**Background**
A university robotics laboratory teaches and demonstrates how much of walking needs no motor. It wants a set of two unpowered, kneed walking machines that go down a ramp under their own weight. The large one has legs of about adult length, for lectures and visitors. The small one is for the bench.

**Goals**
- Walk steadily with knees that bend and straighten, started by hand. The ramps exist: 3 degrees for the large machine, 5 degrees for the small one.
- Never topple sideways on a ramp that is level across.
- Let the lab set the small machine's stride on its ramp when it is first set up.
- Survive failed launches in which the knees fold fully, with a person there to catch the machine.

**Constraints**
- Large machine: hip 750 to 950 mm above the ground, at most 350 mm wide, at most 8 kg.
- Small machine: hip at most 450 mm above the ground, at most 200 mm wide, at most 2 kg.
- Whatever limits the joints' travel takes a blow at each step. Allow for 45 N m at the large hip, 30 N m at each large knee, 3 N m at the small hip and 3.5 N m at each small knee.
- No motor, battery or electronics.
- Dry indoor use, up to 5,000 steps on a demonstration day.
- Two sets a year, each of one large and one small machine.
- Cost: about €9,000 a set in material and workshop time, with no money for tooling.

**Design reasoning**

**What the slope pays for**

1. **Friction comes first.** With a step of about 0.36 m (an estimate) and a mass of 7 kg, the 3 degree ramp gives the large walker 7 × 9.81 × 0.36 × sin 3° = 1.3 J a step. Everything that rubs or bounces is paid from that. All hips and knees therefore turn on ball bearings, shielded rather than sealed.

2. **The blows size the structure.** The weight is only about 70 N. The stops at hip and knee, hit at every step, decide most sections.

**Staying upright sideways**

3. **Four legs in two pairs.** Two legs would be lighter, but while one foot stands the weight hangs beside it, so the machine has to rock sideways and catch itself. I use an outer and an inner pair that swing alternately. The large inner soles cover 2 × 46 + 28 = 120 mm across, with the weight in the middle. If one knee of a pair folds alone, though, its side drops. Turned crossbars therefore tie the inner shanks: 16 mm thick and 90 mm from the axis of the large knees, 10 mm thick and 52 mm from that of the small ones. Should only one pad of the pair bear, the large bar passes on 30 / 0.09 = 333 N and the small one 3.5 / 0.052 = 67 N. The M5 screw at each end, tightened to 3 N m, clamps with about 3 kN and holds 600 N by friction; the small M3, at 0.6 N m, holds 200 N.

4. **Two ways to tie the pairs.**
   - Large: the stride stopper joins the outer thighs, so the hip shaft is free to join the inner ones. They are keyed and clamped to it, and the outer legs turn on it.
   - Small: the stopper sits on the shanks, so the shaft must join the outer thighs. A hollow spool round it joins the inner ones, which turn on it on bearings.
   - The large shaft is C45, 20 mm in the middle and 17 mm at its seats. Taken as 14 mm under the key, it sees 84 MPa if all 45 N m twists it.

**Ending the stride**

5. **Large: padded bars, 27 degrees each way.** A stop on the 21 mm hip boss would take 45 / 0.021 = 2.1 kN. A bar 86 mm below the hip meets the inner thighs 109 mm along them, so the force is 45 / 0.109 = 413 N, or 206 N a thigh. The 14 × 1.5 mm tube then bends with at most 206 N × 35 mm = 7.2 N m, or 43 MPa. Vee struts carry it to two collars on each outer thigh.

6. **Small: a thin brass loop, 31.5 degrees each way.** The lever is 262 mm, so 3 N m is only 11.5 N. That bends the 3 mm tube with about 0.3 N m where it leaves the sleeve, or 150 MPa, which brass carries as drawn, but not annealed. The two bows slide in sleeves to set the stride and are then soft-soldered. The loop also makes the outer shanks bend as one.

**Knees that stay straight without a latch**

7. **Geometry instead of a latch.** A latch needs something to release it at each step. Instead, the arc feet reach forward, and the large knee axis lies 14 mm behind the leg's middle. In a stride, the line from floor contact to hip passes 33 to 48 mm in front of the large knee and at least 14 mm in front of the small one. That presses the knee onto its stop.

8. **A plate on the shank stops the knee.** The large plate meets the thigh through a pad centred 76 mm above the axis: 30 / 0.076 = 395 N. At its uppermost screw, 30 mm below the axis, that bends the 10 mm thick 6061 plate with 42 N m, about 80 MPa across the hole. The small plate is C45 steel. Its weight, high on the shank, helps the leg to straighten in time.

9. **Soft foam, not rubber, at straight.** A knee that bounces folds at the landing. The pads are slow-recovering urethane foam, much softer than the plates behind them. At 90 degrees, where only a failed launch lands, 70 Shore A rubber is enough.

10. **Bearings.** Each large knee has two F6000 bearings with centres 16 mm apart. A 65 N side push at the sole, 482 mm down, loads them with 65 × 482 / 16 = 1.96 kN, their static rating. Each small knee has two F685 on a 5 mm pin.

11. **A light spring on each large outer knee.** It draws the knee straight so that the outer knees bend like the inner ones. At 0.06 N/mm with 0.7 N initial tension it pulls 0.7 + 0.06 × 18.5 = 1.8 N once hooked in, 18.5 mm longer than free. A 1.2 mm wire rope links it to a crank on the hip shaft. These two ropes are the only cables.

**Feet without ankles**

12. **Rigid arcs.** A flat foot needs an ankle joint and a spring. An arc rolls the weight forward with neither. The large sole has a radius of 72 mm, centred 56 mm ahead of the leg; the small one 85 mm, centred 45 mm ahead.

**Making two sets a year**

13. **Cost decides the large legs.** Milling them from solid would turn most of the metal into chips. They are sawn from 30 mm square 6063 tube, with milled ends that plug in or, at the ankle, fit round the tube. The thigh wall is 3 mm. The shank wall is 1.5 mm, which saves about 130 g of tube on each swinging shank.

14. **The small thighs and shanks are each milled whole.** At 20 mm deep, a thigh with boss, H-section and fork in one piece of 6061 has no joints to work loose.

15. **The rest needs no tooling either.**
   - Milled in 6061: bosses, forks, large knee plates, shoes and feet, with outlines that suit a few setups.
   - Turned: shafts, crossbars, small knee pins, bushes, spacers and the small hip's collars.
   - Printed in PA12: the hollow knee caps.
   - Cut from sheet: soles, treads and pads.
   - Bent from brass tube: the bows.
   - Bought: 22 bearings, keys, pins, screws and wire ropes.

**Assembly**

1. Press in the knee bearings and the inboard bearing of each large outer boss, by the outer ring only.
2. Plug the large legs together and screw or pin them. Fit feet, soles and treads.
3. Glue in the heel pads, join each shank to its thigh and check that it falls freely. Add the knee plate with pad and cap.
4. Slide the large inner legs onto the keyed shaft and clamp them lightly. On each side add a spacer, the crank, a second spacer and the outer leg, then the leg's own spacer, the floating bearing and the end screw.
5. Pass a 4 mm rod through all four large thighs and tighten clamps and stopper frame. Hook in the springs. With both inner knees on their pads, screw the crossbar between the inner shanks. The two must still fall freely together; if the knees bind, shim the bar or turn it shorter.
6. Small walker: inner legs on the spool, bearings, shaft, collars, outer legs. Clamp with a rod through the ankle rings, screw the crossbar between the inner shanks, draw the rod and check their fall as on the large walker, then set the bows on the lab's ramp, taped for the trial, and solder them.
7. Throughout, put threadlocker on each screw as it goes into a tapped hole.

For service, one axle screw frees a large shank, on the outer legs once the spring is unhooked. On a small knee, the plate comes off first to reach the set screw that holds the pin; a cap lifts out by its groove, and the pin slides out. Before an inner shank, large or small, its crossbar comes off; before a small outer one, its strap on the brass loop. The loop still to be added to the large outer shanks goes on last and comes off first.

**Check against the brief**

The model does not yet have the changes that are due before release: it still has the soles and large knee springs that must be worked out again, and it lacks the loop that must tie the large outer shanks.

- **Walking at 3 and 5 degrees:** by my own estimates not met at 5 and without margin at 3; both to be tested. I expect the large walker to keep going only from about 3 to 3.25 degrees, with 3 to 8 mm of foot clearance, so its ramp must be true. The small one should catch its gait in about half of the launches close to that gait at 4.5 degrees, but in only about one in ten at 5. These estimates leave out the crossbars. Before release, the radius and centre of both soles and the pull of the large knee springs must be worked out again, with the weight of the ties below, until 3 degrees lies well inside the large walker's range and the small one catches reliably at 5; this may cost foot clearance or some of the knees' hold on their stops.
- **No sideways toppling:** not yet met, because of the large outer pair. It holds on a ramp level across while both knees of the standing pair stay straight, since the weight is midway between the feet of either pair. The crossbars tie the inner knees of both machines, and the brass loop the small outer ones. The large outer knees are free of each other; if one folds alone, that side drops and the catcher must act. Before release, their shanks must be tied too, by a loop, at the cost of some weight. The loop can clear the inner legs in walking, but not when the outer knees alone fold fully, so it must survive that blow.
- **Adjustable small stride:** met, with 5 to 6 mm of slide for each degree, until the bows are soldered; a later change means reheating.
- **Hip height:** met, 864 mm (750 to 950) and 404 mm (at most 450) with the leg's sole centre under the hip.
- **Width:** met, about 304 mm (at most 350) and 158 mm (at most 200) over the screws and caps.
- **No motor, battery or electronics:** met; there are none.
- **Mass:** to be weighed. I planned 6 and 1.5 kg; the pieces add up to about 7.0 and 1.6 kg, inside the limits of 8 and 2 kg. The loop still to come on the large outer shanks may add at most 0.9 kg.
- **Stop blows:** to be tested. The large bar, shaft and knee plate have the stresses above. The small plate sees about 140 MPa at its upper screw.
- **Failed launches:** to be tested. With a catcher, I estimate 160 N on each small knee bearing against a static rating of 282 N. Two loads must still be worked out before release: that on the large knee bearings, as the heels land only 11.5 mm from the axis, and the blow when the small outer knees alone fold. Their loop then hits the inner shanks before the pads land, and needs stiffer bows if it bends. A fall nobody catches could reach 370 N, over the rating, and bend the brass bows; the bearings are then changed and the bows bent back by hand.
- **5,000 steps a day:** to be tested; inspect the large knee plates at the upper screw. The stresses given for both sizes of plate leave out the notch at that hole, and double if one pad of a tied pair bears alone. Work out their fatigue first, and thicken them if it governs. Dry indoor use needs no seals, so the shielded bearings suit it.
- **Cost:** not costed; parts and workshop hours must be priced against the €9,000 before release. Sawn tube, shared shank parts, catalogue bearings and no tooling serve it.
- **Other weak spots:** a side push above 65 N at a large foot overloads the knee bearings. They must be larger or further apart, unless a caught fall proves to stay below that. The small knee plates suit the knee's own strike, not a hand's full force at the foot, for which they must be made thicker. The large gait depends on the springs' initial tension, so measure each spring.

design.py (build123d, millimetres) builds the pieces and their assembly, and ends with product, the parts list, where each made piece names the folder of its shop programs. Part 1 of 3:

FILE: design.py
"""Two kneed passive dynamic walkers, a large and a small one, each standing in a stride.

Each has four legs on one hip axis and no drive. A leg's pieces are drawn with x across,
y to the rear and z up the leg; the walkers go toward -y.
"""
from math import acos, asin, atan2, cos, degrees, hypot, radians, sin, sqrt

from build123d import *


# ---- threads (ISO 261 coarse) and fits
PITCH = {3: 0.5, 4: 0.7, 5: 0.8, 6: 1}
TAP_DRILL = {3: 2.5, 4: 3.3, 5: 4.2, 6: 5}
CLEAR = {3: 3.4, 4: 4.5, 5: 5.5, 6: 6.6}
LEAD, FINE_LEAD = 0.4, 0.3  # lead-in of bores and shaft ends
FLAT = 0.6  # depth of the flats under set screws
PRESS, SLIP, RUN, PLAY = 0.02, 0.02, 0.03, 0.1  # a bore is so much under (press) or over what goes into it
SLIT = 1.2  # of the clamped hip bosses
KNEE_BEND = 90  # from the stop plate to the heel stop

# ---- ball bearings, ISO 15, shielded: bore, outside, width, inner ring's outside
# Only outer rings are pressed, each down to its flange; every inner ring slides on, so that all keep their clearance.
HIP_BEARING, HIP_FLANGE = (17, 26, 5, 19.9), (28, 1.1)  # F6803
KNEE_BEARING, KNEE_FLANGE = (10, 26, 8, 15.1), (28, 2)  # F6000, 1.96 kN static: a pair bears 65 N sideways at the foot
S_HIP_BEARING = (10, 19, 5, 12.9)  # 6800
S_KNEE_BEARING, S_KNEE_FLANGE = (5, 11, 5, 6.9), (12.5, 1)  # F685
SEAT_FIT = 0.01  # a pressed seat is so much under (N7), a floating one over (H7), a journal under (g6)
FLANGE_ROOM, END_PLAY = 1, 0.2  # round a flange; along a pair of bearings
HIP_FLOAT = 0.5  # under the flange of the floating hip bearing

# ---- large walker: skeleton
INNER_X, OUTER_X = 46, 128  # legs from the middle
THIGH, SHANK = 380, 397  # hip to knee, knee to the top of the foot
KNEE_BACK = 14  # the knee axis lies behind the middle of the leg
STRIDE = 27  # between the pairs, at either stopper bar
TUBE, TUBE_R = 30, 2
TUBE_SEAT, SEAT_LEAD = TUBE + 0.4, 0.8  # room for the scatter of extruded tube
THIGH_WALL, SHANK_WALL = 3, 1.5  # a thin wall keeps the shank light
SPIGOT_PLAY, SPIGOT_R, SPIGOT_LEAD = 0.25, 2, 1  # room for the scatter of extruded tube
SPIGOT = TUBE - 2 * THIGH_WALL - SPIGOT_PLAY
SETTING_Z, SETTING_HOLE = -200, 4  # a rod through the four thighs keeps them in line while clamps and stopper are tightened

# ---- large walker: hip
BOSS_R, NECK_R = 21, 10
INNER_BOSS_W, INNER_BOSS_END = 30, 21
OUTER_BOSS_W, OUTER_BOSS_END = 34, 58
INNER_SPIGOT, OUTER_SPIGOT = 40, 60
OUTER_CORE, OUTER_CORE_X, OUTER_CORE_DEEP = 14, -3, 96  # drilled out, away from the screws
OUTER_SCREWS_Z = (-76, -96)  # hold the outer tube on its spigot
HIP_SCREW_Z, HIP_SCREW = -29, 5
REAR_SCREW_Z, REAR_THREAD = -43, 11  # draws the inner spigot against its tube, so that it can't rock
CLAMP_X, CLAMP_Y, CLAMP_SEAT, CLAMP_HEAD, CLAMP_THREAD = 7.5, 13.5, 4.5, 9, 9  # the clamp takes the play out of the key
KEY_W, KEY_L, KEY_SHAFT, KEY_HUB = 5, 25, 3, 2.3  # DIN 6885 A, and its ways: clocks each inner leg on the shaft
SHAFT_D = 20
JOURNAL = HIP_BEARING[0] - SEAT_FIT
SPACER_D, SPACER_BORE, SPACER_L = 19.8, HIP_BEARING[0] + PLAY, 19
WASHER_T, END_SCREW, END_THREAD = 4, 6, 10  # tightened to 6 N m, in the shaft itself
END_GAP = 0.5  # the end washer clamps the inner rings
SHAFT_MIDDLE = INNER_X - INNER_BOSS_W / 2
SHAFT_END = OUTER_X + SPACER_L / 2 + HIP_BEARING[2] - END_GAP

# ---- large walker: hip spring
CRANK_W = OUTER_X - SPACER_L / 2 - HIP_BEARING[2] - INNER_X - INNER_BOSS_W / 2 - 2 * SPACER_L
CRANK_X = INNER_X + INNER_BOSS_W / 2 + SPACER_L + CRANK_W / 2
CRANK_HUB_R, CRANK_THROW, CRANK_AHEAD = 16, 24, 15
SET_SCREW, FLAT_W = 5, 8
EAR_R, EAR_T, EAR_ROOT, EAR_BLEND, CRANK_PIN = 5, 4, (8, -12), 6, 4
CLEVIS_D, CLEVIS_TOP, CLEVIS_L, CLEVIS_NOSE = 12, 5, 42, 3
CLEVIS_SLOT, CLEVIS_THROAT, CLEVIS_EDGE = 4.3, 9, 1
WIRE_D, WIRE_HOLE, WIRE_GRIP = 1.2, 1.5, 10  # steel wire rope, and its hole
WIRE_SCREW, WIRE_SCREW_Z, WIRE_THREAD = 3, -36, 6.5
TERMINAL_D, TERMINAL_L, TERMINAL_EYE = 3, 9, 6
SPRING_D, SPRING_WIRE, SPRING_L = 8, 0.6, 54  # it draws the outer knees straight, so that they bend like the inner ones, and hardly acts on the hip
SPRING_FREE, SPRING_COILS, SPRING_TENSION = 44, 48, 0.7  # close wound between two full hooks, with so many N of initial tension; 0.06 N/mm
# it pulls 1.3 N at SPRING_L, and 1.8 N with its hooks round the anchor and through the eye, 8.5 further apart
ANCHOR_D, ANCHOR_L, ANCHOR_BORE, ANCHOR_SCREW, ANCHOR_THREAD = 8, 28, 4.1, 4, 8
ANCHOR_GROOVE = (1.3, 1)  # for the spring's hook
ANCHOR_Y, ANCHOR_Z = -40, 28  # on the knee plate

# ---- large walker: stopper
BAR_DOWN, COLLAR_SPAN = 86, 48  # below the hip; between the two collars
COLLAR, COLLAR_T, COLLAR_EAR, COLLAR_EDGES = 38, 8, 7, (2, 1, 2.5)
COLLAR_BACK = 24  # from the thigh's middle to its inner face: this wall takes the stopper's blow
COLLAR_ARM, COLLAR_TIP = 14, 1.5  # its arms thin out toward the thigh's outer face
STRUT_ROOT = (5, 28)  # the strut's screw: inward and forward of the thigh's middle
STRUT_W, STRUT_T, STRUT_TIP_SPAN, STRUT_RUN = 13, 4, 14, 42  # it runs inward and forward at 45 degrees
STOPPER_SCREW = 4
STRUT_THREAD = 9.5
STRUT_CROTCH_R = 1.5
SLEEVE_D, BAR_D, BAR_WALL, BAR_HALF = 19, 14, 1.5, 68
BAR_AHEAD = (TUBE / 2 + SLEEVE_D / 2 + BAR_DOWN * sin(radians(STRIDE))) / cos(radians(STRIDE))
BAR_END_H, BAR_END_D, BAR_END_R = 26, 19, 4
BAR_SPIGOT_D, BAR_SPIGOT_L, BAR_THREAD = BAR_D - 2 * BAR_WALL - SPIGOT_PLAY, 20, 14  # bonded with epoxy
BAR_PIN, BAR_PIN_X, BAR_NOTCH = 3, -4, (3.06, 7)  # a cross pin in a notch of the bar clocks each end

# ---- large walker: knee, from the knee axis
FRONT, REAR = -KNEE_BACK - TUBE / 2, -KNEE_BACK + TUBE / 2
TONGUE_TOP, TONGUE_W, EYE_R = 42, 24, 17
TONGUE_SPIGOT, FORK_SPIGOT, FORK_CORE = 60, 40, 16
TONGUE_CORE, TONGUE_CORE_DEEP = 20, 72
KNEE_PINS_Z, KNEE_PIN = (55, 93), 4
KNEE_SCREW = 5  # axle, plate and ankle
FORK_R, FORK_W, FORK_WAIST, FORK_END = 26, 40, -26, -65
FORK_BLEND, FORK_NECK = 20, (8, 6)  # radius into the neck; the neck stays square so far, seen from the front and the side
TONGUE_BLENDS, TONGUE_NECK = (8, 12), 8  # front, rear
BUSH_D, BUSH_L, AXLE_HOLE = KNEE_BEARING[0] - SEAT_FIT, (TONGUE_W + END_PLAY) / 2, 5.1
BUSH_FLANGE_D, BUSH_FLANGE_T, BUSH_CONE = 14.5, 0.8, (1.2, 0.6)  # the cone leads the thigh into the fork
SLOT_W, SLOT_FLOOR = 2 * (BUSH_L + BUSH_FLANGE_T) + PLAY, 21  # the axle screw draws the cheeks in by this play
SLOT_MOUTH = 150  # degrees of each cheek's rim that have a lead-in
HEEL, HEEL_PAD_T, HEEL_PAD_W, HEEL_PAD_R = (6, 17), 3, 22, 1.5  # the tongue's heel lands on 70 Shore A rubber on the slot's floor
AXLE_HEAD_D, AXLE_HEAD_T = 9.5, 5
FORK_SCREW_Z = -95  # at the rear
CROSSBAR_D, CROSSBAR_Z, CROSSBAR_THREAD = 16, -89, 17  # ties the inner shanks; all four have its holes, so that they stay alike
PLATE_TOP, PLATE_END, PLATE_W, PLATE_WIDEST, PLATE_TIP = 112, -93, 30, 41, 19
PLATE_T, PLATE_RIB, PLATE_RAMP, PLATE_EDGE_R = 10, 16, (22, 2), 3
PLATE_END_R, PLATE_FLANK_R, PLATE_BLEND = 9, 60, 10
PLATE_FLARE_Z, PLATE_WIDEST_Z = 20, -14
PLATE_SCREWS_Z = (-50, -83)
TIE_Z, TIE_WALL = -30, 5  # a third screw, from the rear, keeps the plate from springing
RECESS_W, RECESS_Z, RECESS_DEEP, RECESS_R = 18, (36, 107), 6, 3
PAD_T, PAD_W, PAD_R, PAD_Z, PAD_STEP_Z = 6, 26, 7, (40, PLATE_TOP), 24  # takes up 0.5 J a step; a knee that bounces folds at the landing
PAD_STEP_R = 4  # in the root of the plate's step, which every knee strike bends
PAD_FOAM = "microcellular urethane, 40 kPa at 25 percent crush, 4 percent rebound"  # soft, so that the pad takes the blow and the plate can't spring back
CAP_Z, CAP_W, CAP_L, CAP_H = -10, 34, 66, 28
CAP_ROOM = 0.4  # round the cap in its seat
CAP_WALL, CAP_SCREWS_Z, CAP_HOLE = 2, (4, -12), CLEAR[3]
CAP_BOSS_R, CAP_PILOT, CAP_PILOT_DEEP = 3.5, 2.3, 12

# ---- large walker: foot, from the middle of its top
SHOE_W, SHOE_D, SHOE_H, SHOE_BASE, SHOE_LIP, SHOE_SKIRT = 37, 36, 27, 8, 13, 1.5
SHOE_R, SHOE_FRONT = 3, -10  # the socket's walls are cut down to the lip ahead of this line
ANKLE_BOLT_Z = 18
BLOCK_W, BLOCK_H, BLOCK_R = TUBE - 2 * SHANK_WALL - SPIGOT_PLAY, 9, 2  # inside the tube, round the ankle bolt
BLOCK_Y = (-4.5, TUBE / 2 - SHANK_WALL)
FOOT_SCREWS, FOOT_SCREW, FOOT_THREAD = ((-7.5, -4), (7.5, -4)), 4, 16
FOOT_W, FOOT_R, FOOT_CENTRE = 28, 72, (-56, -13)
FOOT_RIM, SOLE_T, TREAD_T = 4, 4, 1
TOE_R, TOE_ANGLE, TOE_FLAT, SOLE_START = 12, 19, 2, 28  # angles below the level of the sole's centre
INSTEP, INSTEP_R, INSTEP_TREAD = (-23, -11), 10, 18
WINDOW_R, STEP_R, STEP_RUN = 6, 3.2, 2  # the step at the sole's front end runs out over so many degrees
HEEL_GAP = 2.5  # the sole ends under the shoe

# ---- small walker: skeleton
S_PLACE, S_TURN = (-372, 121), 5
S_INNER_X, S_OUTER_X = 22, 64
S_THIGH, S_SHANK = 178, 182  # hip to knee, knee to the ankle ring
S_STAND = 25  # between the pairs
S_STRIDE = 31.5  # at the stopper: the bows are drawn out so far for a 5 degree slope
S_DEPTH, S_THIGH_W, S_SHANK_W = 20, 14, 12
S_POCKET_W, S_THIGH_WEB, S_SHANK_WEB = 16.5, 10, 1.5
S_SCREW, S_THREAD, S_HIP_SCREW = 3, 7, 4
S_BLEND = 6

# ---- small walker: hip
S_BOSS_R, S_BOSS_W, S_NECK_R, S_NECK_Z = 16, 22, 10, (-15, -24)
S_SHAFT_BORE, S_JOURNAL = 8, S_HIP_BEARING[0] - SEAT_FIT
S_CLAMP_Y, S_CLAMP_SEAT, S_CLAMP_HEAD, S_CLAMP_THREAD = 9, 4, 7.5, 9
S_WAIST_D, S_SPOOL_BORE, S_SPOOL_RELIEF = 14, 10.6, 15.5
S_FLAT_W, S_RELIEF = 6, 0.5  # flats; room for a bearing's inner ring
S_SPOOL_D = S_HIP_BEARING[1] - 0.04
S_SPOOL_END = S_INNER_X + S_BOSS_W / 2 - S_HIP_BEARING[2]
S_COLLAR_D, S_COLLAR_W, S_COLLAR_EDGE, S_NOSE_D, S_NOSE = 28, 9, 1, 12.8, 0.6
S_COLLAR_SCREW_Z = (S_COLLAR_W + S_NOSE) / 2

# ---- small walker: thigh and knee
S_THIGH_POCKET, S_FLANGE_Z, S_FLANGE, S_FLANGE_RUN = (-26, -120), (-28, -108), 1.5, 5
S_FORK_W, S_FORK_R, S_FORK_FLARE = 28, 12, (-140, -157)
S_SLOT_W, S_EYE_R = 13, 9.5
S_HEEL, S_SLOT_END = (3, 11), S_DEPTH / 2 + HEEL_PAD_T  # the folded shank lands on 70 Shore A rubber at the slot's end, which spares the bearings
S_HUB_D, S_HUB_W = 6.8, S_SLOT_W - END_PLAY
S_PIN_D, S_PIN_L = S_KNEE_BEARING[0] - SEAT_FIT, S_SLOT_W + 2 * S_KNEE_BEARING[2]  # slides through bearings and shank
S_PIN_WAIST, S_PIN_SCREW_L = (4.4, 3.15), 6  # a set screw in the shank locks it there
S_CAP_D, S_CAP_T, S_CAP_RELIEF = 15, 3.5, 8.5
S_CAP_BORE = 15.04  # room for a low-strength retaining compound
S_CAP_PRY = (0.5, 0.7)  # a groove for the blade that lifts it out
S_CAP_FLUSH, S_FLANGE_SEAT = (S_FORK_W - S_PIN_L) / 2, S_PIN_L / 2 - S_KNEE_FLANGE[1]
S_PLATE_W, S_PLATE_TOP, S_PLATE_END = 10, 58, -42
S_PLATE_FRONT, S_PLATE_WEB, S_PLATE_FOOT = 22, 5, 6
S_ARCH = (28, -8, -17)  # the arch over the fork: its top, its knee and its end
S_ARCH_R, S_ARCH_DROP, S_PLATE_BLENDS = (2.5, 4), 2, (3, 6, 3, 2)
S_PLATE_SCREWS_Z = (-25, -36)
S_PAD_T, S_PAD_W, S_PAD_R, S_PAD_Z = 4, S_PLATE_W, 1, (29, S_PLATE_TOP)  # takes up 0.06 J a step

# ---- small walker: shank and foot, the foot from the middle of the ankle ring
S_SHANK_POCKET = (-58, -156)
S_CROSSBAR_D, S_CROSSBAR_Z, S_CROSSBAR_THREAD = 10, -52, 10  # ties the inner shanks, above their pockets
S_EYE_RUN = 6
S_WAIST, S_WAIST_Z, S_WAIST_RUN, S_WAIST_R = 4, (-14, -42), 6, 8  # the shank is hollowed behind, under the knee
S_RING_R, S_RING_W, S_RING_BORE, S_RING_NECK_R = 18, 15, 14, 8
S_SEAT, S_SEAT_ANGLE, S_SEAT_HALF = 10, 45, 16  # the flat joint, behind and below the ring's middle
S_FOOT_SCREW, S_FOOT_GRIP, S_HEAD_D = 10, 14, 6
S_DOWEL, S_DOWEL_L, S_DOWEL_SEAT, S_DOWEL_DRILL = 3, 8, 5, (2.8, 6)
S_FOOT_BLENDS = (25, 15, 4.6, 4.6)  # toe, arch, top of the heel, heel
S_FOOT_W, S_FOOT_R, S_FOOT_CENTRE, S_FOOT_EDGE_R = 20, 85, (-45, 44), 2  # the centre lies so far ahead that the stance leg waits for the swinging one
S_TOE_R, S_TOE_ANGLE, S_TOE_WRAP, S_INSTEP_Z = 9, 33, 170, -22
S_RECESS_WALL, S_RECESS_WEB, S_RECESS_R = 2.5, 2, 3.2
S_HEEL_WEB, S_HEEL_END = 7, 18  # the recess runs on to the heel, shallower beside the screws
S_TOE_HOLE_D, S_TOE_HOLE_Y, S_TOE_HOLE_Z = 11, -57, -30
S_TREAD_T, S_TREAD_W, S_TREAD_HEEL, S_TREAD_TAIL = 1, 16, -44, 12

# ---- small walker: stopper, from the knee axis of the outer legs
S_BOW_D, S_SLEEVE_D, S_BOW_WALL = 3, 4, 0.45  # drawn brass tubes that telescope
S_BOW_R, S_SLEEVE_L = 9, 130
S_FRONT_IN, S_REAR_IN = 85, 30  # the bows slide in the sleeves to set the stride, and are then soft-soldered
S_LOOP_Z, S_LOOP_TILT, S_GROOVE = -37, 7, 0.5
S_LOOP_X = S_OUTER_X + S_SHANK_W / 2 + S_SLEEVE_D / 2 - S_GROOVE
S_FRONT_KINK, S_FRONT_BAR_Z = 100, -39
S_REAR_KINK, S_REAR_BAR_Z = 78, -39
S_STRAP_W, S_STRAP_T, S_STRAP_R, S_STRAP_Z, S_STRAP_SCREW = 10, 5, 1, (4, -12), -6
S_STRAP_HEEL, S_STRAP_GAP, S_NOTCH = 2, 0.4, 0.2  # it rocks on its heel and bears in a notch of the sleeve, where the front bow fills it
S_SLEEVE_SEAT = S_SLEEVE_D / 2 - S_GROOVE
S_STRAP_SLOT = (S_SLEEVE_D + PLAY, S_SLEEVE_SEAT + S_SLEEVE_D / 2 - S_NOTCH)
S_NOTCH_W = S_STRAP_W + PLAY


# ---- helpers
def polar(centre, r, angle):
    return centre[0] + r * cos(radians(angle)), centre[1] + r * sin(radians(angle))


def touch(point, centre, r, side):
    """Where a line from point touches a circle; side is 1 or -1."""
    dx, dy = point[0] - centre[0], point[1] - centre[1]
    return polar(centre, r, degrees(atan2(dy, dx) + side * acos(r / hypot(dx, dy))))


def round_at(sketch, point, r):
    fillet(sketch.vertices().sort_by_distance((*point[:2], 0))[0], r)


def outline(*corners):
    """A closed sketch through corners (u, v) or (u, v, radius)."""
    with BuildSketch() as s:
        Polygon(*[c[:2] for c in corners], align=None)
        for c in corners:
            if len(c) > 2:
                round_at(s, c, c[2])
    return s.sketch


def mirrored(*half):
    """A closed sketch that is alike on both sides of u = 0."""
    return outline(*half, *[(-c[0], *c[1:]) for c in reversed(half)])


def spin(*profile):
    """Turns a half section (r, z) about z, into the part in hand."""
    return revolve(Plane.XZ * outline(*profile), Axis.Z)


def cut(at, along, *profile):
    """Takes a round hollow (r, depth) out of the part in hand."""
    section = Plane(at, z_dir=along) * (Plane.XZ * outline((0, profile[0][1]), *profile, *[(0, profile[-1][1])] * (profile[-1][0] > 0)))
    revolve(section, Axis(at, along), mode=Mode.SUBTRACT)


def hole(at, along, d, depth, lead=0):
    cut(at, along, *([(d / 2 + lead, 0), (d / 2, lead)] if lead else [(d / 2, 0)]), (d / 2, depth))


def drill_depth(m, depth):
    """Depth of the tap drill's full diameter under a blind thread."""
    return depth + 2.5 * PITCH[m]


def blind(at, along, d, depth, drill, deep):
    """A reamed or tapped hole, with the drill's run-out and point."""
    cut(at, along, (d / 2, 0), (d / 2, depth), (drill / 2, depth), (drill / 2, deep), (0, deep + 0.3 * drill))


def tapped(at, along, m, depth):
    blind(at, along, m, depth, TAP_DRILL[m], drill_depth(m, depth))


def flanged_seat(way, face, d, recess, deep, length):
    """The bore for a bearing, with the recess for its flange."""
    cut(way * face, -way, (recess / 2, 0), (recess / 2, deep), (d / 2 + FINE_LEAD, deep), (d / 2, deep + FINE_LEAD), (d / 2, length))


def core(at, along, d, depth):
    """A lightening hole, with the drill's point."""
    cut(at, along, (d / 2, 0), (d / 2, depth), (0, depth + 0.3 * d))


def spigot(y, z, length, wall=THIGH_WALL):
    """The square end that goes into a leg tube; a negative length points down."""
    with BuildPart() as p:
        with BuildSketch(Plane.XY.offset(z)):
            with Locations((0, y)):
                RectangleRounded(TUBE - 2 * wall - SPIGOT_PLAY, TUBE - 2 * wall - SPIGOT_PLAY, SPIGOT_R)
        extrude(amount=length)
        chamfer(p.edges().group_by(Axis.Z)[-1 if length > 0 else 0], SPIGOT_LEAD)
    return p.part


def boss_side(r, depth, end, neck):
    """A round boss on a neck that runs down to -end."""
    with BuildSketch() as s:
        Circle(r)
        Rectangle(depth, end, align=(Align.CENTER, Align.MAX))
        for side in (-1, 1):
            round_at(s, (side * depth / 2, -sqrt(r**2 - depth**2 / 4)), neck)
    return s.sketch


def slot(z, width):
    with BuildSketch() as s:
        with Locations((0, sum(z) / 2)):
            SlotOverall(abs(z[1] - z[0]), width, rotation=90)
    return s.sketch


def band(start, heading, runs, thick):
    """A strip that lies on the right of a path of (length) and (radius, angle) runs, which turn left."""
    inside, outside, at = [], [], start
    for run in runs:
        if isinstance(run, tuple):
            centre = polar(at, run[0], heading + 90)
            for edges, r in ((inside, run[0]), (outside, run[0] + thick)):
                edges.append(Edge.make_three_point_arc(*[polar(centre, r, heading - 90 + run[1] * k) for k in (0, 0.5, 1)]))
            heading += run[1]
            at = polar(centre, run[0], heading - 90)
        else:
            end = polar(at, run, heading)
            inside.append(Edge.make_line(at, end))
            outside.append(Edge.make_line(polar(at, thick, heading - 90), polar(end, thick, heading - 90)))
            at = end
    ends = [Edge.make_line(inside[k] @ t, outside[k] @ t) for k, t in ((0, 0), (-1, 1))]
    return Face(Wire(inside + outside + ends))


X, Y, Z = Vector(1, 0, 0), Vector(0, 1, 0), Vector(0, 0, 1)
FRONT_VIEW = Plane.XZ  # u = x, v = z; its normal points forward
SIDE_VIEW = Plane.YZ  # u = y, v = z
AHEAD_VIEW = Plane((0, 0, 0), x_dir=-Y, z_dir=-X)  # u = forward, v = z


# ---- large walker: hip
SHAFT_FLATS, SHAFT_KEYS = (-CRANK_X, CRANK_X), (-INNER_X, INNER_X)
KEY_FLOOR, KEY_ROOF = JOURNAL / 2 - KEY_SHAFT, HIP_BEARING[0] / 2 + KEY_HUB  # from the axis, toward the leg
CLAMPS = [Vector(side * CLAMP_X, CLAMP_Y, 0) for side in (-1, 1)]
REAR_SCREW = ((0, SPIGOT / 2, REAR_SCREW_Z), -Y, HIP_SCREW, REAR_THREAD)


def make_hip_shaft():
    with BuildPart() as p:
        r = JOURNAL / 2
        revolve(mirrored((SHAFT_END, 0), (SHAFT_END, r - LEAD), (SHAFT_END - LEAD, r), (SHAFT_MIDDLE, r), (SHAFT_MIDDLE, SHAFT_D / 2)), Axis.X)
        with Locations(*[(x, r - FLAT, 0) for x in SHAFT_FLATS]):  # at the rear
            Box(FLAT_W, 2 * FLAT, JOURNAL, align=(Align.CENTER, Align.MIN, Align.CENTER), mode=Mode.SUBTRACT)
        with BuildSketch(Plane.XY.offset(-KEY_FLOOR)):
            with Locations(*[(x, 0) for x in SHAFT_KEYS]):
                SlotOverall(KEY_L, KEY_W)
        extrude(amount=-KEY_W, mode=Mode.SUBTRACT)
        for side in (-1, 1):
            tapped((side * SHAFT_END, 0, 0), -side * X, END_SCREW, END_THREAD)
            hole((side * SHAFT_END, 0, 0), -side * X, END_SCREW, 2 * LEAD, LEAD)
    return p.part


def make_end_washer():
    with BuildPart() as p:
        r, b = SPACER_D / 2, CLEAR[END_SCREW] / 2
        spin((b, 0), (r, 0), (r, WASHER_T - LEAD), (r - LEAD, WASHER_T), (b, WASHER_T))
    return p.part


def make_hip_spacer():
    with BuildPart() as p:
        r, c = SPACER_BORE / 2, FINE_LEAD
        spin((r, c), (r + c, 0), (SPACER_D / 2, 0), (SPACER_D / 2, SPACER_L), (r + c, SPACER_L), (r, SPACER_L - c))
    return p.part


def make_inner_hip_boss():
    with BuildPart() as p:
        extrude(SIDE_VIEW * boss_side(BOSS_R, TUBE, INNER_BOSS_END, NECK_R), INNER_BOSS_W / 2, both=True)
        add(spigot(0, -INNER_BOSS_END, -INNER_SPIGOT))
        for side in (-1, 1):
            hole((side * INNER_BOSS_W / 2, 0, 0), -side * X, HIP_BEARING[0] + SLIP, INNER_BOSS_W / 2, LEAD)
        Box(INNER_BOSS_W, KEY_W, KEY_ROOF, align=(Align.CENTER, Align.CENTER, Align.MAX), mode=Mode.SUBTRACT)
        hole((SPIGOT / 2, 0, HIP_SCREW_Z), -X, HIP_SCREW, SPIGOT)
        tapped(*REAR_SCREW)
        Box(2 * INNER_BOSS_W, 2 * BOSS_R, SLIT, align=(Align.CENTER, Align.MIN, Align.CENTER), mode=Mode.SUBTRACT)  # at the rear
        for at in CLAMPS:
            hole(at + Z * CLAMP_SEAT, Z, CLAMP_HEAD, BOSS_R)
            hole(at, Z, CLEAR[HIP_SCREW], CLAMP_SEAT)
            tapped(at, -Z, HIP_SCREW, CLAMP_THREAD)
    return p.part


COLLARS_Z = (-BAR_DOWN + COLLAR_SPAN / 2, -BAR_DOWN - COLLAR_SPAN / 2)
OUTER_SCREWS = [*[(z, STOPPER_SCREW) for z in COLLARS_Z], *[(z, HIP_SCREW) for z in OUTER_SCREWS_Z]]
OUTER_THREADS = [((SPIGOT / 2, 0, z), -X, m, SPIGOT / 2 - OUTER_CORE_X - OUTER_CORE / 2 + 1) for z, m in OUTER_SCREWS]
HIP_SHOULDER = (OUTER_BOSS_W - SPACER_L) / 2 - HIP_BEARING[2] + HIP_FLANGE[1]
# the inboard bearing is pressed home and locates the leg; the outboard one floats, with play under its flange
FIXED_SEAT = (HIP_BEARING[1] - SEAT_FIT, HIP_FLANGE[0] + FLANGE_ROOM, HIP_SHOULDER)
FLOATING_SEAT, FLOATING_L = (HIP_BEARING[1] + SEAT_FIT, HIP_FLANGE[0] + FLANGE_ROOM, HIP_SHOULDER + HIP_FLOAT), 9


def make_outer_hip_boss():
    """Its +x side faces the middle of the walker."""
    with BuildPart() as p:
        extrude(SIDE_VIEW * boss_side(BOSS_R, TUBE, OUTER_BOSS_END, NECK_R), OUTER_BOSS_W / 2, both=True)
        add(spigot(0, -OUTER_BOSS_END, -OUTER_SPIGOT))
        flanged_seat(X, OUTER_BOSS_W / 2, *FIXED_SEAT, OUTER_BOSS_W)
        flanged_seat(-X, OUTER_BOSS_W / 2, *FLOATING_SEAT, FLOATING_L)
        core((OUTER_CORE_X, 0, -OUTER_BOSS_END - OUTER_SPIGOT), Z, OUTER_CORE, OUTER_CORE_DEEP)
        for thread in OUTER_THREADS:
            hole(*thread)
    return p.part


def leg_tube(top, bottom, wall=THIGH_WALL):
    with BuildPart() as p:
        with BuildSketch(Plane.XY.offset(bottom)):
            RectangleRounded(TUBE, TUBE, TUBE_R)
            if wall < TUBE_R:
                RectangleRounded(TUBE - 2 * wall, TUBE - 2 * wall, TUBE_R - wall, mode=Mode.SUBTRACT)
            else:
                Rectangle(TUBE - 2 * wall, TUBE - 2 * wall, mode=Mode.SUBTRACT)
        extrude(amount=top - bottom)
    return p.part


THIGH_TUBE_END = -THIGH + TONGUE_TOP
THIGH_HOLES = [((TUBE / 2, 0, SETTING_Z), -X, SETTING_HOLE, TUBE), *[((TUBE / 2, 0, -THIGH + z), -X, KNEE_PIN, TUBE) for z in KNEE_PINS_Z]]
INNER_TUBE_HOLES = [((TUBE / 2, 0, HIP_SCREW_Z), -X, CLEAR[HIP_SCREW], TUBE), ((0, TUBE / 2, REAR_SCREW_Z), -Y, CLEAR[HIP_SCREW], TUBE / 2), *THIGH_HOLES]
OUTER_TUBE_HOLES = [*[((TUBE / 2, 0, z), -X, CLEAR[m], TUBE / 2) for z, m in OUTER_SCREWS], *THIGH_HOLES]


def make_inner_thigh_tube():
    with BuildPart() as p:
        add(leg_tube(-INNER_BOSS_END, THIGH_TUBE_END))
        for h in INNER_TUBE_HOLES:
            hole(*h)
    return p.part


def make_outer_thigh_tube():
    with BuildPart() as p:
        add(leg_tube(-OUTER_BOSS_END, THIGH_TUBE_END))
        for h in OUTER_TUBE_HOLES:
            hole(*h)
    return p.part


# ---- large walker: knee
KNEE_SEAT = (KNEE_BEARING[1] - SEAT_FIT, KNEE_FLANGE[0] + FLANGE_ROOM, KNEE_FLANGE[1])
FORK_ROOM = FORK_R + 1


def make_knee_tongue():
    with BuildPart() as p:
        front, heel = (FRONT, FORK_ROOM + 5), (SLOT_FLOOR - HEEL_PAD_T, HEEL[0])
        with BuildSketch(SIDE_VIEW):
            add(outline((FRONT, TONGUE_TOP), (*front, TONGUE_BLENDS[0]), touch(front, (0, 0), EYE_R, 1), (0, 0), touch(heel, (0, 0), EYE_R, -1), heel,
                        (heel[0], HEEL[1]), (REAR, TONGUE_TOP - TONGUE_NECK, TONGUE_BLENDS[1]), (REAR, TONGUE_TOP)))
            Circle(EYE_R)
        extrude(amount=TUBE / 2, both=True)
        add(spigot(-KNEE_BACK, TONGUE_TOP, TONGUE_SPIGOT))
        for side in (-1, 1):
            hole((side * TONGUE_W / 2, 0, 0), side * X, 2 * FORK_ROOM, TUBE)
            flanged_seat(side * X, TONGUE_W / 2, *KNEE_SEAT, TONGUE_W / 2)
        core((0, -KNEE_BACK, TONGUE_TOP + TONGUE_SPIGOT), -Z, TONGUE_CORE, TONGUE_CORE_DEEP)
        for z in KNEE_PINS_Z:
            hole((TUBE / 2, -KNEE_BACK, z), -X, KNEE_PIN, TUBE)
    return p.part


FORK_FLANK = [(FORK_W / 2, FORK_R), (FORK_W / 2, FORK_WAIST), (TUBE / 2, FORK_END + FORK_NECK[0], FORK_BLEND), (TUBE / 2, FORK_END)]


def make_knee_fork():
    with BuildPart() as p:
        front, rear = (FRONT, -FORK_ROOM), (REAR, FORK_END + FORK_NECK[1])
        with BuildSketch(SIDE_VIEW):
            add(outline((FRONT, FORK_END), (REAR, FORK_END), (*rear, FORK_BLEND), touch(rear, (0, 0), FORK_R, 1), (0, 0), touch(front, (0, 0), FORK_R, -1), front))
            Circle(FORK_R)
        extrude(amount=FORK_W / 2, both=True)
        extrude(FRONT_VIEW * mirrored((FORK_W / 2, 2 * FORK_R), *FORK_FLANK[1:]), 2 * FORK_R, both=True, mode=Mode.INTERSECT)
        with Locations((0, 0, -SLOT_FLOOR)):
            Box(SLOT_W, 4 * FORK_R, 2 * FORK_R, align=(Align.CENTER, Align.CENTER, Align.MIN), mode=Mode.SUBTRACT)
        mouth = mirrored((SLOT_W / 2 - 1, FORK_R - LEAD - 1), (SLOT_W / 2 + LEAD + 1, FORK_R + 1))
        revolve(Rot(-SLOT_MOUTH / 2, 0, 0) * FRONT_VIEW.location * mouth, Axis.X, SLOT_MOUTH, mode=Mode.SUBTRACT)
        add(spigot(-KNEE_BACK, FORK_END, -FORK_SPIGOT, SHANK_WALL))
        hole((0, -KNEE_BACK, -SLOT_FLOOR), -Z, FORK_CORE, FORK_SPIGOT - FORK_END)
        hole((-FORK_W / 2, 0, 0), X, AXLE_HEAD_D, AXLE_HEAD_T)
        hole((-FORK_W / 2 + AXLE_HEAD_T, 0, 0), X, AXLE_HOLE, FORK_W / 2, FINE_LEAD)
        hole((FORK_W / 2, 0, 0), -X, KNEE_SCREW, FORK_W / 2)
        for z in PLATE_SCREWS_Z:
            hole((0, FRONT, z), Y, KNEE_SCREW, TUBE / 2)
        hole((0, REAR, FORK_SCREW_Z), -Y, KNEE_SCREW, TUBE / 2)
        hole((TUBE / 2, -KNEE_BACK, CROSSBAR_Z), -X, CLEAR[KNEE_SCREW], TUBE)
        hole((0, FRONT, TIE_Z), Y, CLEAR[KNEE_SCREW], TIE_WALL)
        hole((0, FRONT + TIE_WALL, TIE_Z), Y, CLAMP_HEAD, 2 * FORK_R)
    return p.part


def make_knee_bush():  # two slide into the bearings and meet, and the axle screw clamps the fork on them
    with BuildPart() as p:
        r, b, rim, (run, drop) = BUSH_D / 2, AXLE_HOLE / 2, BUSH_FLANGE_D / 2, BUSH_CONE
        spin((b, BUSH_FLANGE_T - LEAD), (b + LEAD, BUSH_FLANGE_T), (rim - run, BUSH_FLANGE_T), (rim, BUSH_FLANGE_T - drop), (rim, 0), (r, 0),
             (r, -BUSH_L + LEAD), (r - LEAD, -BUSH_L), (b + FINE_LEAD, -BUSH_L), (b, -BUSH_L + FINE_LEAD))
    return p.part


def pad(width, length, r, thick):
    with BuildPart() as p:
        with BuildSketch():
            RectangleRounded(width, length, r)
        extrude(amount=thick)
    return p.part


def make_heel_pad():  # cushions a knee that folds right up in a fall
    return pad(HEEL_PAD_W, HEEL[1] - HEEL[0], HEEL_PAD_R, HEEL_PAD_T)


PLATE_FACE = [(FRONT - PLATE_RIB, PLATE_TOP + 10), (FRONT - PLATE_RIB, PLATE_RAMP[0]), (FRONT - PLATE_T, PLATE_RAMP[1], PLATE_BLEND), (FRONT - PLATE_T, PLATE_END - 10)]
ANCHOR_THREADS = [((side * PLATE_W / 2, ANCHOR_Y, ANCHOR_Z), -side * X, ANCHOR_SCREW, ANCHOR_THREAD) for side in (-1, 1)]  # it goes in on either side


def plate_plan():
    return mirrored((PLATE_W / 2, PLATE_TOP, PLATE_END_R), (PLATE_W / 2, PLATE_FLARE_Z, PLATE_FLANK_R), (PLATE_WIDEST / 2, PLATE_WIDEST_Z, PLATE_FLANK_R),
                    (PLATE_TIP / 2, PLATE_END, PLATE_END_R))


def make_knee_plate():
    with BuildPart() as p:
        extrude(FRONT_VIEW.offset(-FRONT) * plate_plan(), PLATE_RIB)
        fillet(p.edges().group_by(Axis.Y)[0], PLATE_EDGE_R)
        extrude(SIDE_VIEW * outline(*PLATE_FACE, (FRONT, PLATE_END - 10), (FRONT, PAD_STEP_Z), (FRONT - PAD_T, PAD_STEP_Z, PAD_STEP_R),
                                    (FRONT - PAD_T, PLATE_TOP + 10)), PLATE_WIDEST, both=True, mode=Mode.INTERSECT)
        with BuildPart(mode=Mode.SUBTRACT) as recess:
            extrude(FRONT_VIEW.offset(-FRONT + PLATE_RIB - RECESS_DEEP) * slot(RECESS_Z, RECESS_W), PLATE_RIB)
            fillet(recess.edges().group_by(Axis.Y)[-1], RECESS_R)
        with BuildSketch(FRONT_VIEW.offset(-FRONT + PLATE_T)):
            with Locations((0, CAP_Z)):
                Ellipse(CAP_W / 2 + CAP_ROOM, CAP_L / 2 + CAP_ROOM)
        extrude(amount=PLATE_RIB, mode=Mode.SUBTRACT)
        for z in PLATE_SCREWS_Z:
            hole((0, FRONT, z), -Y, CLEAR[KNEE_SCREW], PLATE_RIB)
        hole((0, FRONT, TIE_Z), -Y, KNEE_SCREW, PLATE_RIB)
        for z in CAP_SCREWS_Z:
            hole((0, FRONT, z), -Y, CAP_HOLE, PLATE_RIB)
        for thread in ANCHOR_THREADS:
            tapped(*thread)
    return p.part


def dome(wall):
    """Half an ellipsoid on z = 0, long along y."""
    with BuildPart() as p:
        Sphere(1, arc_size1=0)
    return p.part.moved(Pos(0, 0, -p.part.bounding_box().min.Z)).transform_geometry(
        Matrix([[CAP_W / 2 - wall, 0, 0, 0], [0, CAP_L / 2 - wall, 0, 0], [0, 0, CAP_H - wall, 0], [0, 0, 0, 1]]))


def make_knee_cap():
    with BuildPart() as p:
        add(dome(0))
        add(dome(CAP_WALL), mode=Mode.SUBTRACT)  # hollow
        for z in CAP_SCREWS_Z:  # screw bosses
            with Locations((0, z - CAP_Z, 0)):
                Cylinder(CAP_BOSS_R, (CAP_H - CAP_WALL / 2) * sqrt(1 - ((abs(z - CAP_Z) + CAP_BOSS_R) / (CAP_L / 2)) ** 2), align=(Align.CENTER, Align.CENTER, Align.MIN))
            hole((0, z - CAP_Z, 0), Z, CAP_PILOT, CAP_PILOT_DEEP)
    return p.part


def make_stop_pad():  # of PAD_FOAM, which recovers within a step
    return pad(PAD_W, PAD_Z[1] - PAD_Z[0], PAD_R, PAD_T)


# ---- large walker: shank and foot
SHANK_TUBE_END = -SHANK + SHOE_BASE
SHANK_TUBE_HOLES = [((TUBE / 2, 0, CROSSBAR_Z), -X, CLEAR[KNEE_SCREW], TUBE),
                    ((0, -TUBE / 2, PLATE_SCREWS_Z[1]), Y, CLEAR[KNEE_SCREW], TUBE / 2), ((0, TUBE / 2, FORK_SCREW_Z), -Y, CLEAR[KNEE_SCREW], TUBE / 2),
                    ((TUBE / 2, 0, -SHANK + ANKLE_BOLT_Z), -X, CLEAR[KNEE_SCREW], TUBE), ((0, TUBE / 2, -SHANK + ANKLE_BOLT_Z), -Y, CLEAR[KNEE_SCREW], TUBE / 2)]


def make_shank_tube():
    with BuildPart() as p:
        add(leg_tube(FORK_END, SHANK_TUBE_END, SHANK_WALL))
        for h in SHANK_TUBE_HOLES:
            hole(*h)
    return p.part


def tie_bar(d, length, m, thread):
    """A round bar along x, tapped at both ends."""
    with BuildPart() as p:
        r, end = d / 2, length / 2
        revolve(mirrored((end, 0), (end, r - LEAD), (end - LEAD, r)), Axis.X)
        for side in (-1, 1):
            tapped((side * end, 0, 0), -side * X, m, thread)
    return p.part


def make_crossbar():  # makes the inner shanks bend as one
    return tie_bar(CROSSBAR_D, 2 * INNER_X - TUBE, KNEE_SCREW, CROSSBAR_THREAD)


def make_ankle_block():  # keeps the ankle bolt from crushing the tube; its rear screw draws the tube against the shoe's wall
    with BuildPart() as p:
        with BuildSketch():
            with Locations((0, sum(BLOCK_Y) / 2)):
                RectangleRounded(BLOCK_W, BLOCK_Y[1] - BLOCK_Y[0], BLOCK_R)
        extrude(amount=BLOCK_H / 2, both=True)
        hole((BLOCK_W / 2, 0, 0), -X, CLEAR[KNEE_SCREW], BLOCK_W)
        hole((0, BLOCK_Y[1], 0), -Y, KNEE_SCREW, BLOCK_Y[1])
    return p.part


def make_ankle_shoe():
    with BuildPart() as p:
        with BuildSketch(Plane.XY.offset(-SHOE_SKIRT)):
            RectangleRounded(SHOE_W, SHOE_D, SHOE_R)
        extrude(amount=SHOE_H + SHOE_SKIRT)
        with BuildSketch(Plane.XY.offset(SHOE_BASE)):
            with Locations((0, (TUBE - TUBE_SEAT) / 2)):  # the tube lies against the rear wall
                RectangleRounded(TUBE_SEAT, TUBE_SEAT, TUBE_R + PLAY / 2)
        extrude(amount=SHOE_H, mode=Mode.SUBTRACT)
        chamfer(p.faces().sort_by(Axis.Z)[-1].inner_wires()[0].edges(), SEAT_LEAD)
        with Locations((0, SHOE_FRONT, SHOE_LIP)):
            Box(2 * SHOE_W, SHOE_D, SHOE_H, align=(Align.CENTER, Align.MAX, Align.MIN), mode=Mode.SUBTRACT)
        Box(FOOT_W + PLAY, 2 * SHOE_D, SHOE_SKIRT, align=(Align.CENTER, Align.CENTER, Align.MAX), mode=Mode.SUBTRACT)
        hole((SHOE_W / 2, 0, ANKLE_BOLT_Z), -X, CLEAR[KNEE_SCREW], SHOE_W)
        hole((0, SHOE_D / 2, ANKLE_BOLT_Z), -Y, CLEAR[KNEE_SCREW], SHOE_D / 2)
        for x, y in FOOT_SCREWS:
            hole((x, y, 0), Z, CLEAR[FOOT_SCREW], SHOE_H)
    return p.part


# the foot's side, u forward: the sole's arc, a short flat, the toe, and the instep back to the top
SOLE_CENTRE = (-FOOT_CENTRE[0], FOOT_CENTRE[1])
TREAD_R = FOOT_R - TREAD_T
RIM_R = TREAD_R - SOLE_T
TOE_CENTRE = polar(polar(SOLE_CENTRE, TREAD_R - TOE_R, -TOE_ANGLE), TOE_FLAT, 90 - TOE_ANGLE)
INSTEP_START = (-INSTEP[0], INSTEP[1])
TOE_TOP = touch(INSTEP_START, TOE_CENTRE, TOE_R, -1)
TOE_WRAP = degrees(atan2(TOE_TOP[1] - TOE_CENTRE[1], TOE_TOP[0] - TOE_CENTRE[0])) + TOE_ANGLE
HEEL_ANGLE = 180 - degrees(asin((-SOLE_CENTRE[1] - HEEL_GAP) / FOOT_R))
SOLE_RUNS = [(RIM_R, 360 - SOLE_START - STEP_RUN - HEEL_ANGLE)]
TREAD_RUNS = [(TREAD_R, 360 - TOE_ANGLE - HEEL_ANGLE), TOE_FLAT, (TOE_R, TOE_WRAP), INSTEP_TREAD]


def make_foot():
    with BuildPart() as p:
        heel = (SOLE_CENTRE[0] - sqrt(RIM_R**2 - SOLE_CENTRE[1] ** 2), 0)
        step, brow = polar(SOLE_CENTRE, RIM_R, -SOLE_START), (SHOE_D / 2, 0)
        with BuildSketch(AHEAD_VIEW) as side:
            with BuildLine():
                ThreePointArc(heel, polar(SOLE_CENTRE, RIM_R, -90), step)
                Line(step, polar(SOLE_CENTRE, TREAD_R, -SOLE_START + STEP_RUN))
                ThreePointArc(*[polar(SOLE_CENTRE, TREAD_R, -a) for a in (SOLE_START - STEP_RUN, TOE_ANGLE + STEP_RUN, TOE_ANGLE)])
                Line(polar(SOLE_CENTRE, TREAD_R, -TOE_ANGLE), polar(TOE_CENTRE, TOE_R, -TOE_ANGLE))
                ThreePointArc(polar(TOE_CENTRE, TOE_R, -TOE_ANGLE), polar(TOE_CENTRE, TOE_R, 45), TOE_TOP)
                Polyline(TOE_TOP, INSTEP_START, brow, heel)
            make_face()
            round_at(side, INSTEP_START, INSTEP_R)
            round_at(side, step, STEP_R)
        extrude(amount=FOOT_W / 2, both=True)
        with BuildSketch(AHEAD_VIEW) as window:
            with Locations(SOLE_CENTRE):
                Circle(RIM_R - FOOT_RIM)
            with Locations(Pos(*TOE_TOP) * Rot(0, 0, TOE_WRAP - TOE_ANGLE - 90) * Pos(0, -FOOT_RIM)):
                Rectangle(4 * FOOT_R, 2 * FOOT_R, align=(Align.CENTER, Align.MAX), mode=Mode.INTERSECT)
            fillet([v for v in window.vertices() if abs(v.Y - SOLE_CENTRE[1]) > 0.01], WINDOW_R)
        extrude(amount=FOOT_W, both=True, mode=Mode.SUBTRACT)
        for x, y in FOOT_SCREWS:
            hole((x, y, 0), -Z, FOOT_SCREW, FOOT_THREAD)
    return p.part


def make_sole():
    with BuildPart() as p:
        extrude(AHEAD_VIEW * band(polar(SOLE_CENTRE, RIM_R, HEEL_ANGLE), HEEL_ANGLE + 90, SOLE_RUNS, SOLE_T), FOOT_W / 2, both=True)
    return p.part


def make_tread():
    with BuildPart() as p:
        extrude(AHEAD_VIEW * band(polar(SOLE_CENTRE, TREAD_R, HEEL_ANGLE), HEEL_ANGLE + 90, TREAD_RUNS, TREAD_T), FOOT_W / 2, both=True)
    return p.part


# ---- large walker: stopper
STRUT_L = STRUT_RUN * sqrt(2)
EAR_WAY = Vector(1, 1, 0).normalized()
EAR_THREADS = [((STRUT_ROOT[0], side * STRUT_ROOT[1], 0), (1, -side, 0), STOPPER_SCREW, STRUT_THREAD) for side in (-1, 1)]


def make_stopper_collar():
    """A U that grips the thigh from its inner side, +x; each ear takes a strut."""
    with BuildPart() as p:
        k, half = STRUT_ROOT[1] - STRUT_ROOT[0], COLLAR / 2
        tip = polar(STRUT_ROOT, COLLAR_EAR, 45)
        ear = [(COLLAR_BACK, tip[1] - (COLLAR_BACK - tip[0]), COLLAR_EDGES[0]), (*tip, COLLAR_EDGES[1]), (half - k, half, COLLAR_EDGES[2]), (-COLLAR_ARM, TUBE_SEAT / 2 + COLLAR_TIP)]
        with BuildSketch() as plan:
            add(outline(*ear, *[(c[0], -c[1], *c[2:]) for c in reversed(ear)]))
            with Locations((TUBE / 2 - TUBE_SEAT, 0)):
                RectangleRounded(2 * TUBE_SEAT, TUBE_SEAT, TUBE_R + PLAY / 2, mode=Mode.SUBTRACT)
            chamfer(plan.vertices().sort_by_distance((-COLLAR_ARM, 0, 0))[:2], SEAT_LEAD)
        extrude(amount=COLLAR_T / 2, both=True)
        hole((COLLAR_BACK, 0, 0), -X, CLEAR[STOPPER_SCREW], COLLAR_BACK)
        for thread in EAR_THREADS:
            tapped(*thread)
    return p.part


STRUT_HOLES = [(x, side * y / 2) for side in (-1, 1) for x, y in ((0, COLLAR_SPAN), (STRUT_L, STRUT_TIP_SPAN))]


def make_stopper_strut():
    """A vee of two flat struts."""
    with BuildPart() as p:
        with BuildSketch() as vee:
            for a, b in (STRUT_HOLES[:2], STRUT_HOLES[2:], STRUT_HOLES[1::2]):
                with Locations(((a[0] + b[0]) / 2, (a[1] + b[1]) / 2)):
                    SlotCenterToCenter(hypot(b[0] - a[0], b[1] - a[1]), STRUT_W, rotation=degrees(atan2(b[1] - a[1], b[0] - a[0])))
            fillet(vee.vertices().sort_by_distance((STRUT_L - STRUT_W / 2, 0, 0))[:2], STRUT_CROTCH_R)
            with Locations(*STRUT_HOLES):
                Circle(CLEAR[STOPPER_SCREW] / 2, mode=Mode.SUBTRACT)
        extrude(amount=STRUT_T)
    return p.part


BAR_SCREW = (OUTER_X - STRUT_ROOT[0] - STRUT_RUN - BAR_HALF, STRUT_ROOT[1] + STRUT_RUN - BAR_AHEAD)  # outward and forward of the bar's end


def make_bar_end():
    """On the +x end of a bar along x; its slanted face looks toward +x and +y."""
    with BuildPart() as p:
        k, half = sum(BAR_SCREW), BAR_END_D / 2
        with BuildSketch(SIDE_VIEW):
            RectangleRounded(BAR_END_D, BAR_END_H, BAR_END_R)
        extrude(amount=k + half - 1)
        extrude(outline((k + half, -half), (k + half, half + 1), (k - half - 1, half + 1)), BAR_END_H, both=True, mode=Mode.SUBTRACT)
        r = BAR_SPIGOT_D / 2
        revolve(outline((0, 0), (0, r), (-BAR_SPIGOT_L + SPIGOT_LEAD, r), (-BAR_SPIGOT_L, r - SPIGOT_LEAD), (-BAR_SPIGOT_L, 0)), Axis.X)
        hole((BAR_PIN_X, 0, r), -Z, BAR_PIN - PRESS, BAR_SPIGOT_D)
        for side in (-1, 1):
            hole((*BAR_SCREW, side * STRUT_TIP_SPAN / 2), -EAR_WAY, STOPPER_SCREW, BAR_THREAD)
    return p.part


def pipe(d, bore, length):
    with BuildPart() as p:
        Cylinder(d / 2, length)
        Cylinder(bore / 2, length, mode=Mode.SUBTRACT)
    return p.part


def make_stopper_bar():
    with BuildPart() as p:
        add(pipe(BAR_D, BAR_D - 2 * BAR_WALL, 2 * BAR_HALF))
        with BuildSketch(SIDE_VIEW):
            with Locations((0, -BAR_HALF), (0, BAR_HALF)):
                RectangleRounded(BAR_NOTCH[0], 2 * BAR_NOTCH[1], BAR_PIN / 2)
        extrude(amount=BAR_D, both=True, mode=Mode.SUBTRACT)
    return p.part


def make_bar_sleeve():
    return pipe(SLEEVE_D, BAR_D, 2 * BAR_HALF - 1)


# ---- large walker: hip spring
CRANK_SCREW = Vector(0, cos(radians(CRANK_AHEAD)), sin(radians(CRANK_AHEAD)))


def make_spring_crank():
    with BuildPart() as p:
        pin, root = (0, -CRANK_THROW), EAR_ROOT
        with BuildSketch(SIDE_VIEW):
            Circle(CRANK_HUB_R)
        extrude(amount=CRANK_W / 2, both=True)
        with BuildSketch(SIDE_VIEW) as ear:
            Circle(CRANK_HUB_R)
            add(mirrored(root, touch(root, pin, EAR_R, -1)))
            with Locations(pin):
                Circle(EAR_R)
            for side in (-1, 1):
                round_at(ear, (side * root[0], -sqrt(CRANK_HUB_R**2 - root[0] ** 2)), EAR_BLEND)
        extrude(amount=EAR_T / 2, both=True)
        for side in (-1, 1):
            hole((side * CRANK_W / 2, 0, 0), -side * X, HIP_BEARING[0] + SLIP, CRANK_W / 2, LEAD)
        hole((EAR_T / 2, *pin), -X, CRANK_PIN + RUN, EAR_T)
        hole(CRANK_SCREW * CRANK_HUB_R, -CRANK_SCREW, SET_SCREW, CRANK_HUB_R)  # set screw
    return p.part

def make_spring_clevis():
    with BuildPart() as p:
        r = CLEVIS_D / 2
        spin((0, CLEVIS_TOP), (r - CLEVIS_EDGE, CLEVIS_TOP), (r, CLEVIS_TOP - CLEVIS_EDGE), (r, -CLEVIS_L + CLEVIS_NOSE), (r - CLEVIS_NOSE, -CLEVIS_L), (0, -CLEVIS_L))
        with Locations((0, 0, -CLEVIS_THROAT)):
            Box(CLEVIS_SLOT, 2 * CLEVIS_D, CLEVIS_L, align=(Align.CENTER, Align.CENTER, Align.MIN), mode=Mode.SUBTRACT)
        hole((r, 0, 0), -X, CRANK_PIN - PRESS, CLEVIS_D)
        hole((0, 0, -CLEVIS_L), Z, WIRE_HOLE, WIRE_GRIP)
        tapped((0, r, WIRE_SCREW_Z), -Y, WIRE_SCREW, WIRE_THREAD)  # set screw on the wire
    return p.part


def swung(angle, y, z):
    """A point of a leg that has swung to the rear by angle."""
    return y * cos(radians(angle)) - z * sin(radians(angle)), y * sin(radians(angle)) + z * cos(radians(angle))


def spring_line(hip=0, knee=0):
    """Lean to the rear, against the inner thighs, and length of the line from the crank pin to the anchor."""
    y, z = swung(knee, ANCHOR_Y, ANCHOR_Z)
    a, b = swung(-CRANK_AHEAD, 0, -CRANK_THROW), swung(STRIDE - hip, KNEE_BACK + y, -THIGH + z)
    return degrees(atan2(b[0] - a[0], a[1] - b[1])), hypot(b[0] - a[0], b[1] - a[1])


SPRING_LEAN, SPRING_REACH = spring_line()
SPRING_END = SPRING_REACH - ANCHOR_D / 2  # below the crank pin
WIRE_END = SPRING_END - SPRING_L - TERMINAL_EYE


def make_wire_terminal():  # a swaged eye, sold on the rope
    with BuildPart() as p:
        with BuildSketch(SIDE_VIEW):
            with Locations((0, -TERMINAL_EYE / 2)):
                Circle(TERMINAL_EYE / 2)
                Circle(TERMINAL_EYE / 4, mode=Mode.SUBTRACT)
        extrude(amount=0.6, both=True)
        spin((0, -1), (TERMINAL_D / 2, -1), (TERMINAL_D / 2, TERMINAL_L), (WIRE_D / 2, TERMINAL_L), (WIRE_D / 2, 1), (0, 1))
    return p.part


def make_hip_spring():
    with BuildPart() as p:
        spin((SPRING_D / 2 - SPRING_WIRE, 0), (SPRING_D / 2, 0), (SPRING_D / 2, SPRING_L), (SPRING_D / 2 - SPRING_WIRE, SPRING_L))
    return p.part


ANCHOR_OUT = OUTER_X - PLATE_W / 2 - CRANK_X  # from the plate to the middle of the groove


def make_spring_anchor():
    with BuildPart() as p:
        r, (wide, deep) = ANCHOR_D / 2, ANCHOR_GROOVE
        spin((ANCHOR_BORE / 2, 0), (r, 0), (r, ANCHOR_OUT - wide / 2), (r - deep, ANCHOR_OUT - wide / 2), (r - deep, ANCHOR_OUT + wide / 2), (r, ANCHOR_OUT + wide / 2),
             (r, ANCHOR_L), (ANCHOR_BORE / 2, ANCHOR_L))
    return p.part


# ---- small walker: hip
S_SHAFT_END = S_OUTER_X + S_BOSS_W / 2


def make_small_hip_shaft():
    with BuildPart() as p:
        r = S_JOURNAL / 2
        revolve(mirrored((S_SHAFT_END, S_SHAFT_BORE / 2), (S_SHAFT_END, r - LEAD), (S_SHAFT_END - LEAD, r)), Axis.X)
    return p.part


def make_small_hip_spool():
    """The hollow shaft that keeps the inner thighs in step."""
    with BuildPart() as p:
        r, gap = S_SPOOL_D / 2, S_INNER_X - S_BOSS_W / 2
        revolve(mirrored((S_SPOOL_END - S_RELIEF, S_SPOOL_BORE / 2), (S_SPOOL_END - S_RELIEF, S_SPOOL_RELIEF / 2), (S_SPOOL_END, S_SPOOL_RELIEF / 2),
                         (S_SPOOL_END, r - LEAD), (S_SPOOL_END - LEAD, r), (gap, r), (gap, S_WAIST_D / 2)), Axis.X)
        with Locations(*[(side * S_INNER_X, r - FLAT, 0) for side in (-1, 1)]):  # at the rear
            Box(S_FLAT_W, 2 * FLAT, S_SPOOL_D, align=(Align.CENTER, Align.MIN, Align.CENTER), mode=Mode.SUBTRACT)
    return p.part


def make_small_hip_collar():
    """Its nose, on z = 0, bears on the bearing's inner ring."""
    with BuildPart() as p:
        r, b, c = S_COLLAR_D / 2, (S_HIP_BEARING[0] + SLIP) / 2, S_COLLAR_EDGE
        spin((b, 0), (S_NOSE_D / 2, 0), (S_NOSE_D / 2, S_NOSE), (r - c, S_NOSE), (r, S_NOSE + c), (r, S_COLLAR_W - c), (r - c, S_COLLAR_W),
             (b + LEAD, S_COLLAR_W), (b, S_COLLAR_W - LEAD))
        hole((0, r, S_COLLAR_SCREW_Z), -Y, S_HIP_SCREW, r)  # set screw
    return p.part


# ---- small walker: legs
S_THIGH_FLANK = [(S_BOSS_W / 2, 2 * S_BOSS_R), (S_BOSS_W / 2, S_NECK_Z[0]), (S_THIGH_W / 2, S_NECK_Z[1], S_BLEND), (S_THIGH_W / 2, S_FORK_FLARE[0], S_NECK_R),
                 (S_FORK_W / 2, S_FORK_FLARE[1]), (S_FORK_W / 2, -S_THIGH - 2 * S_FORK_R)]
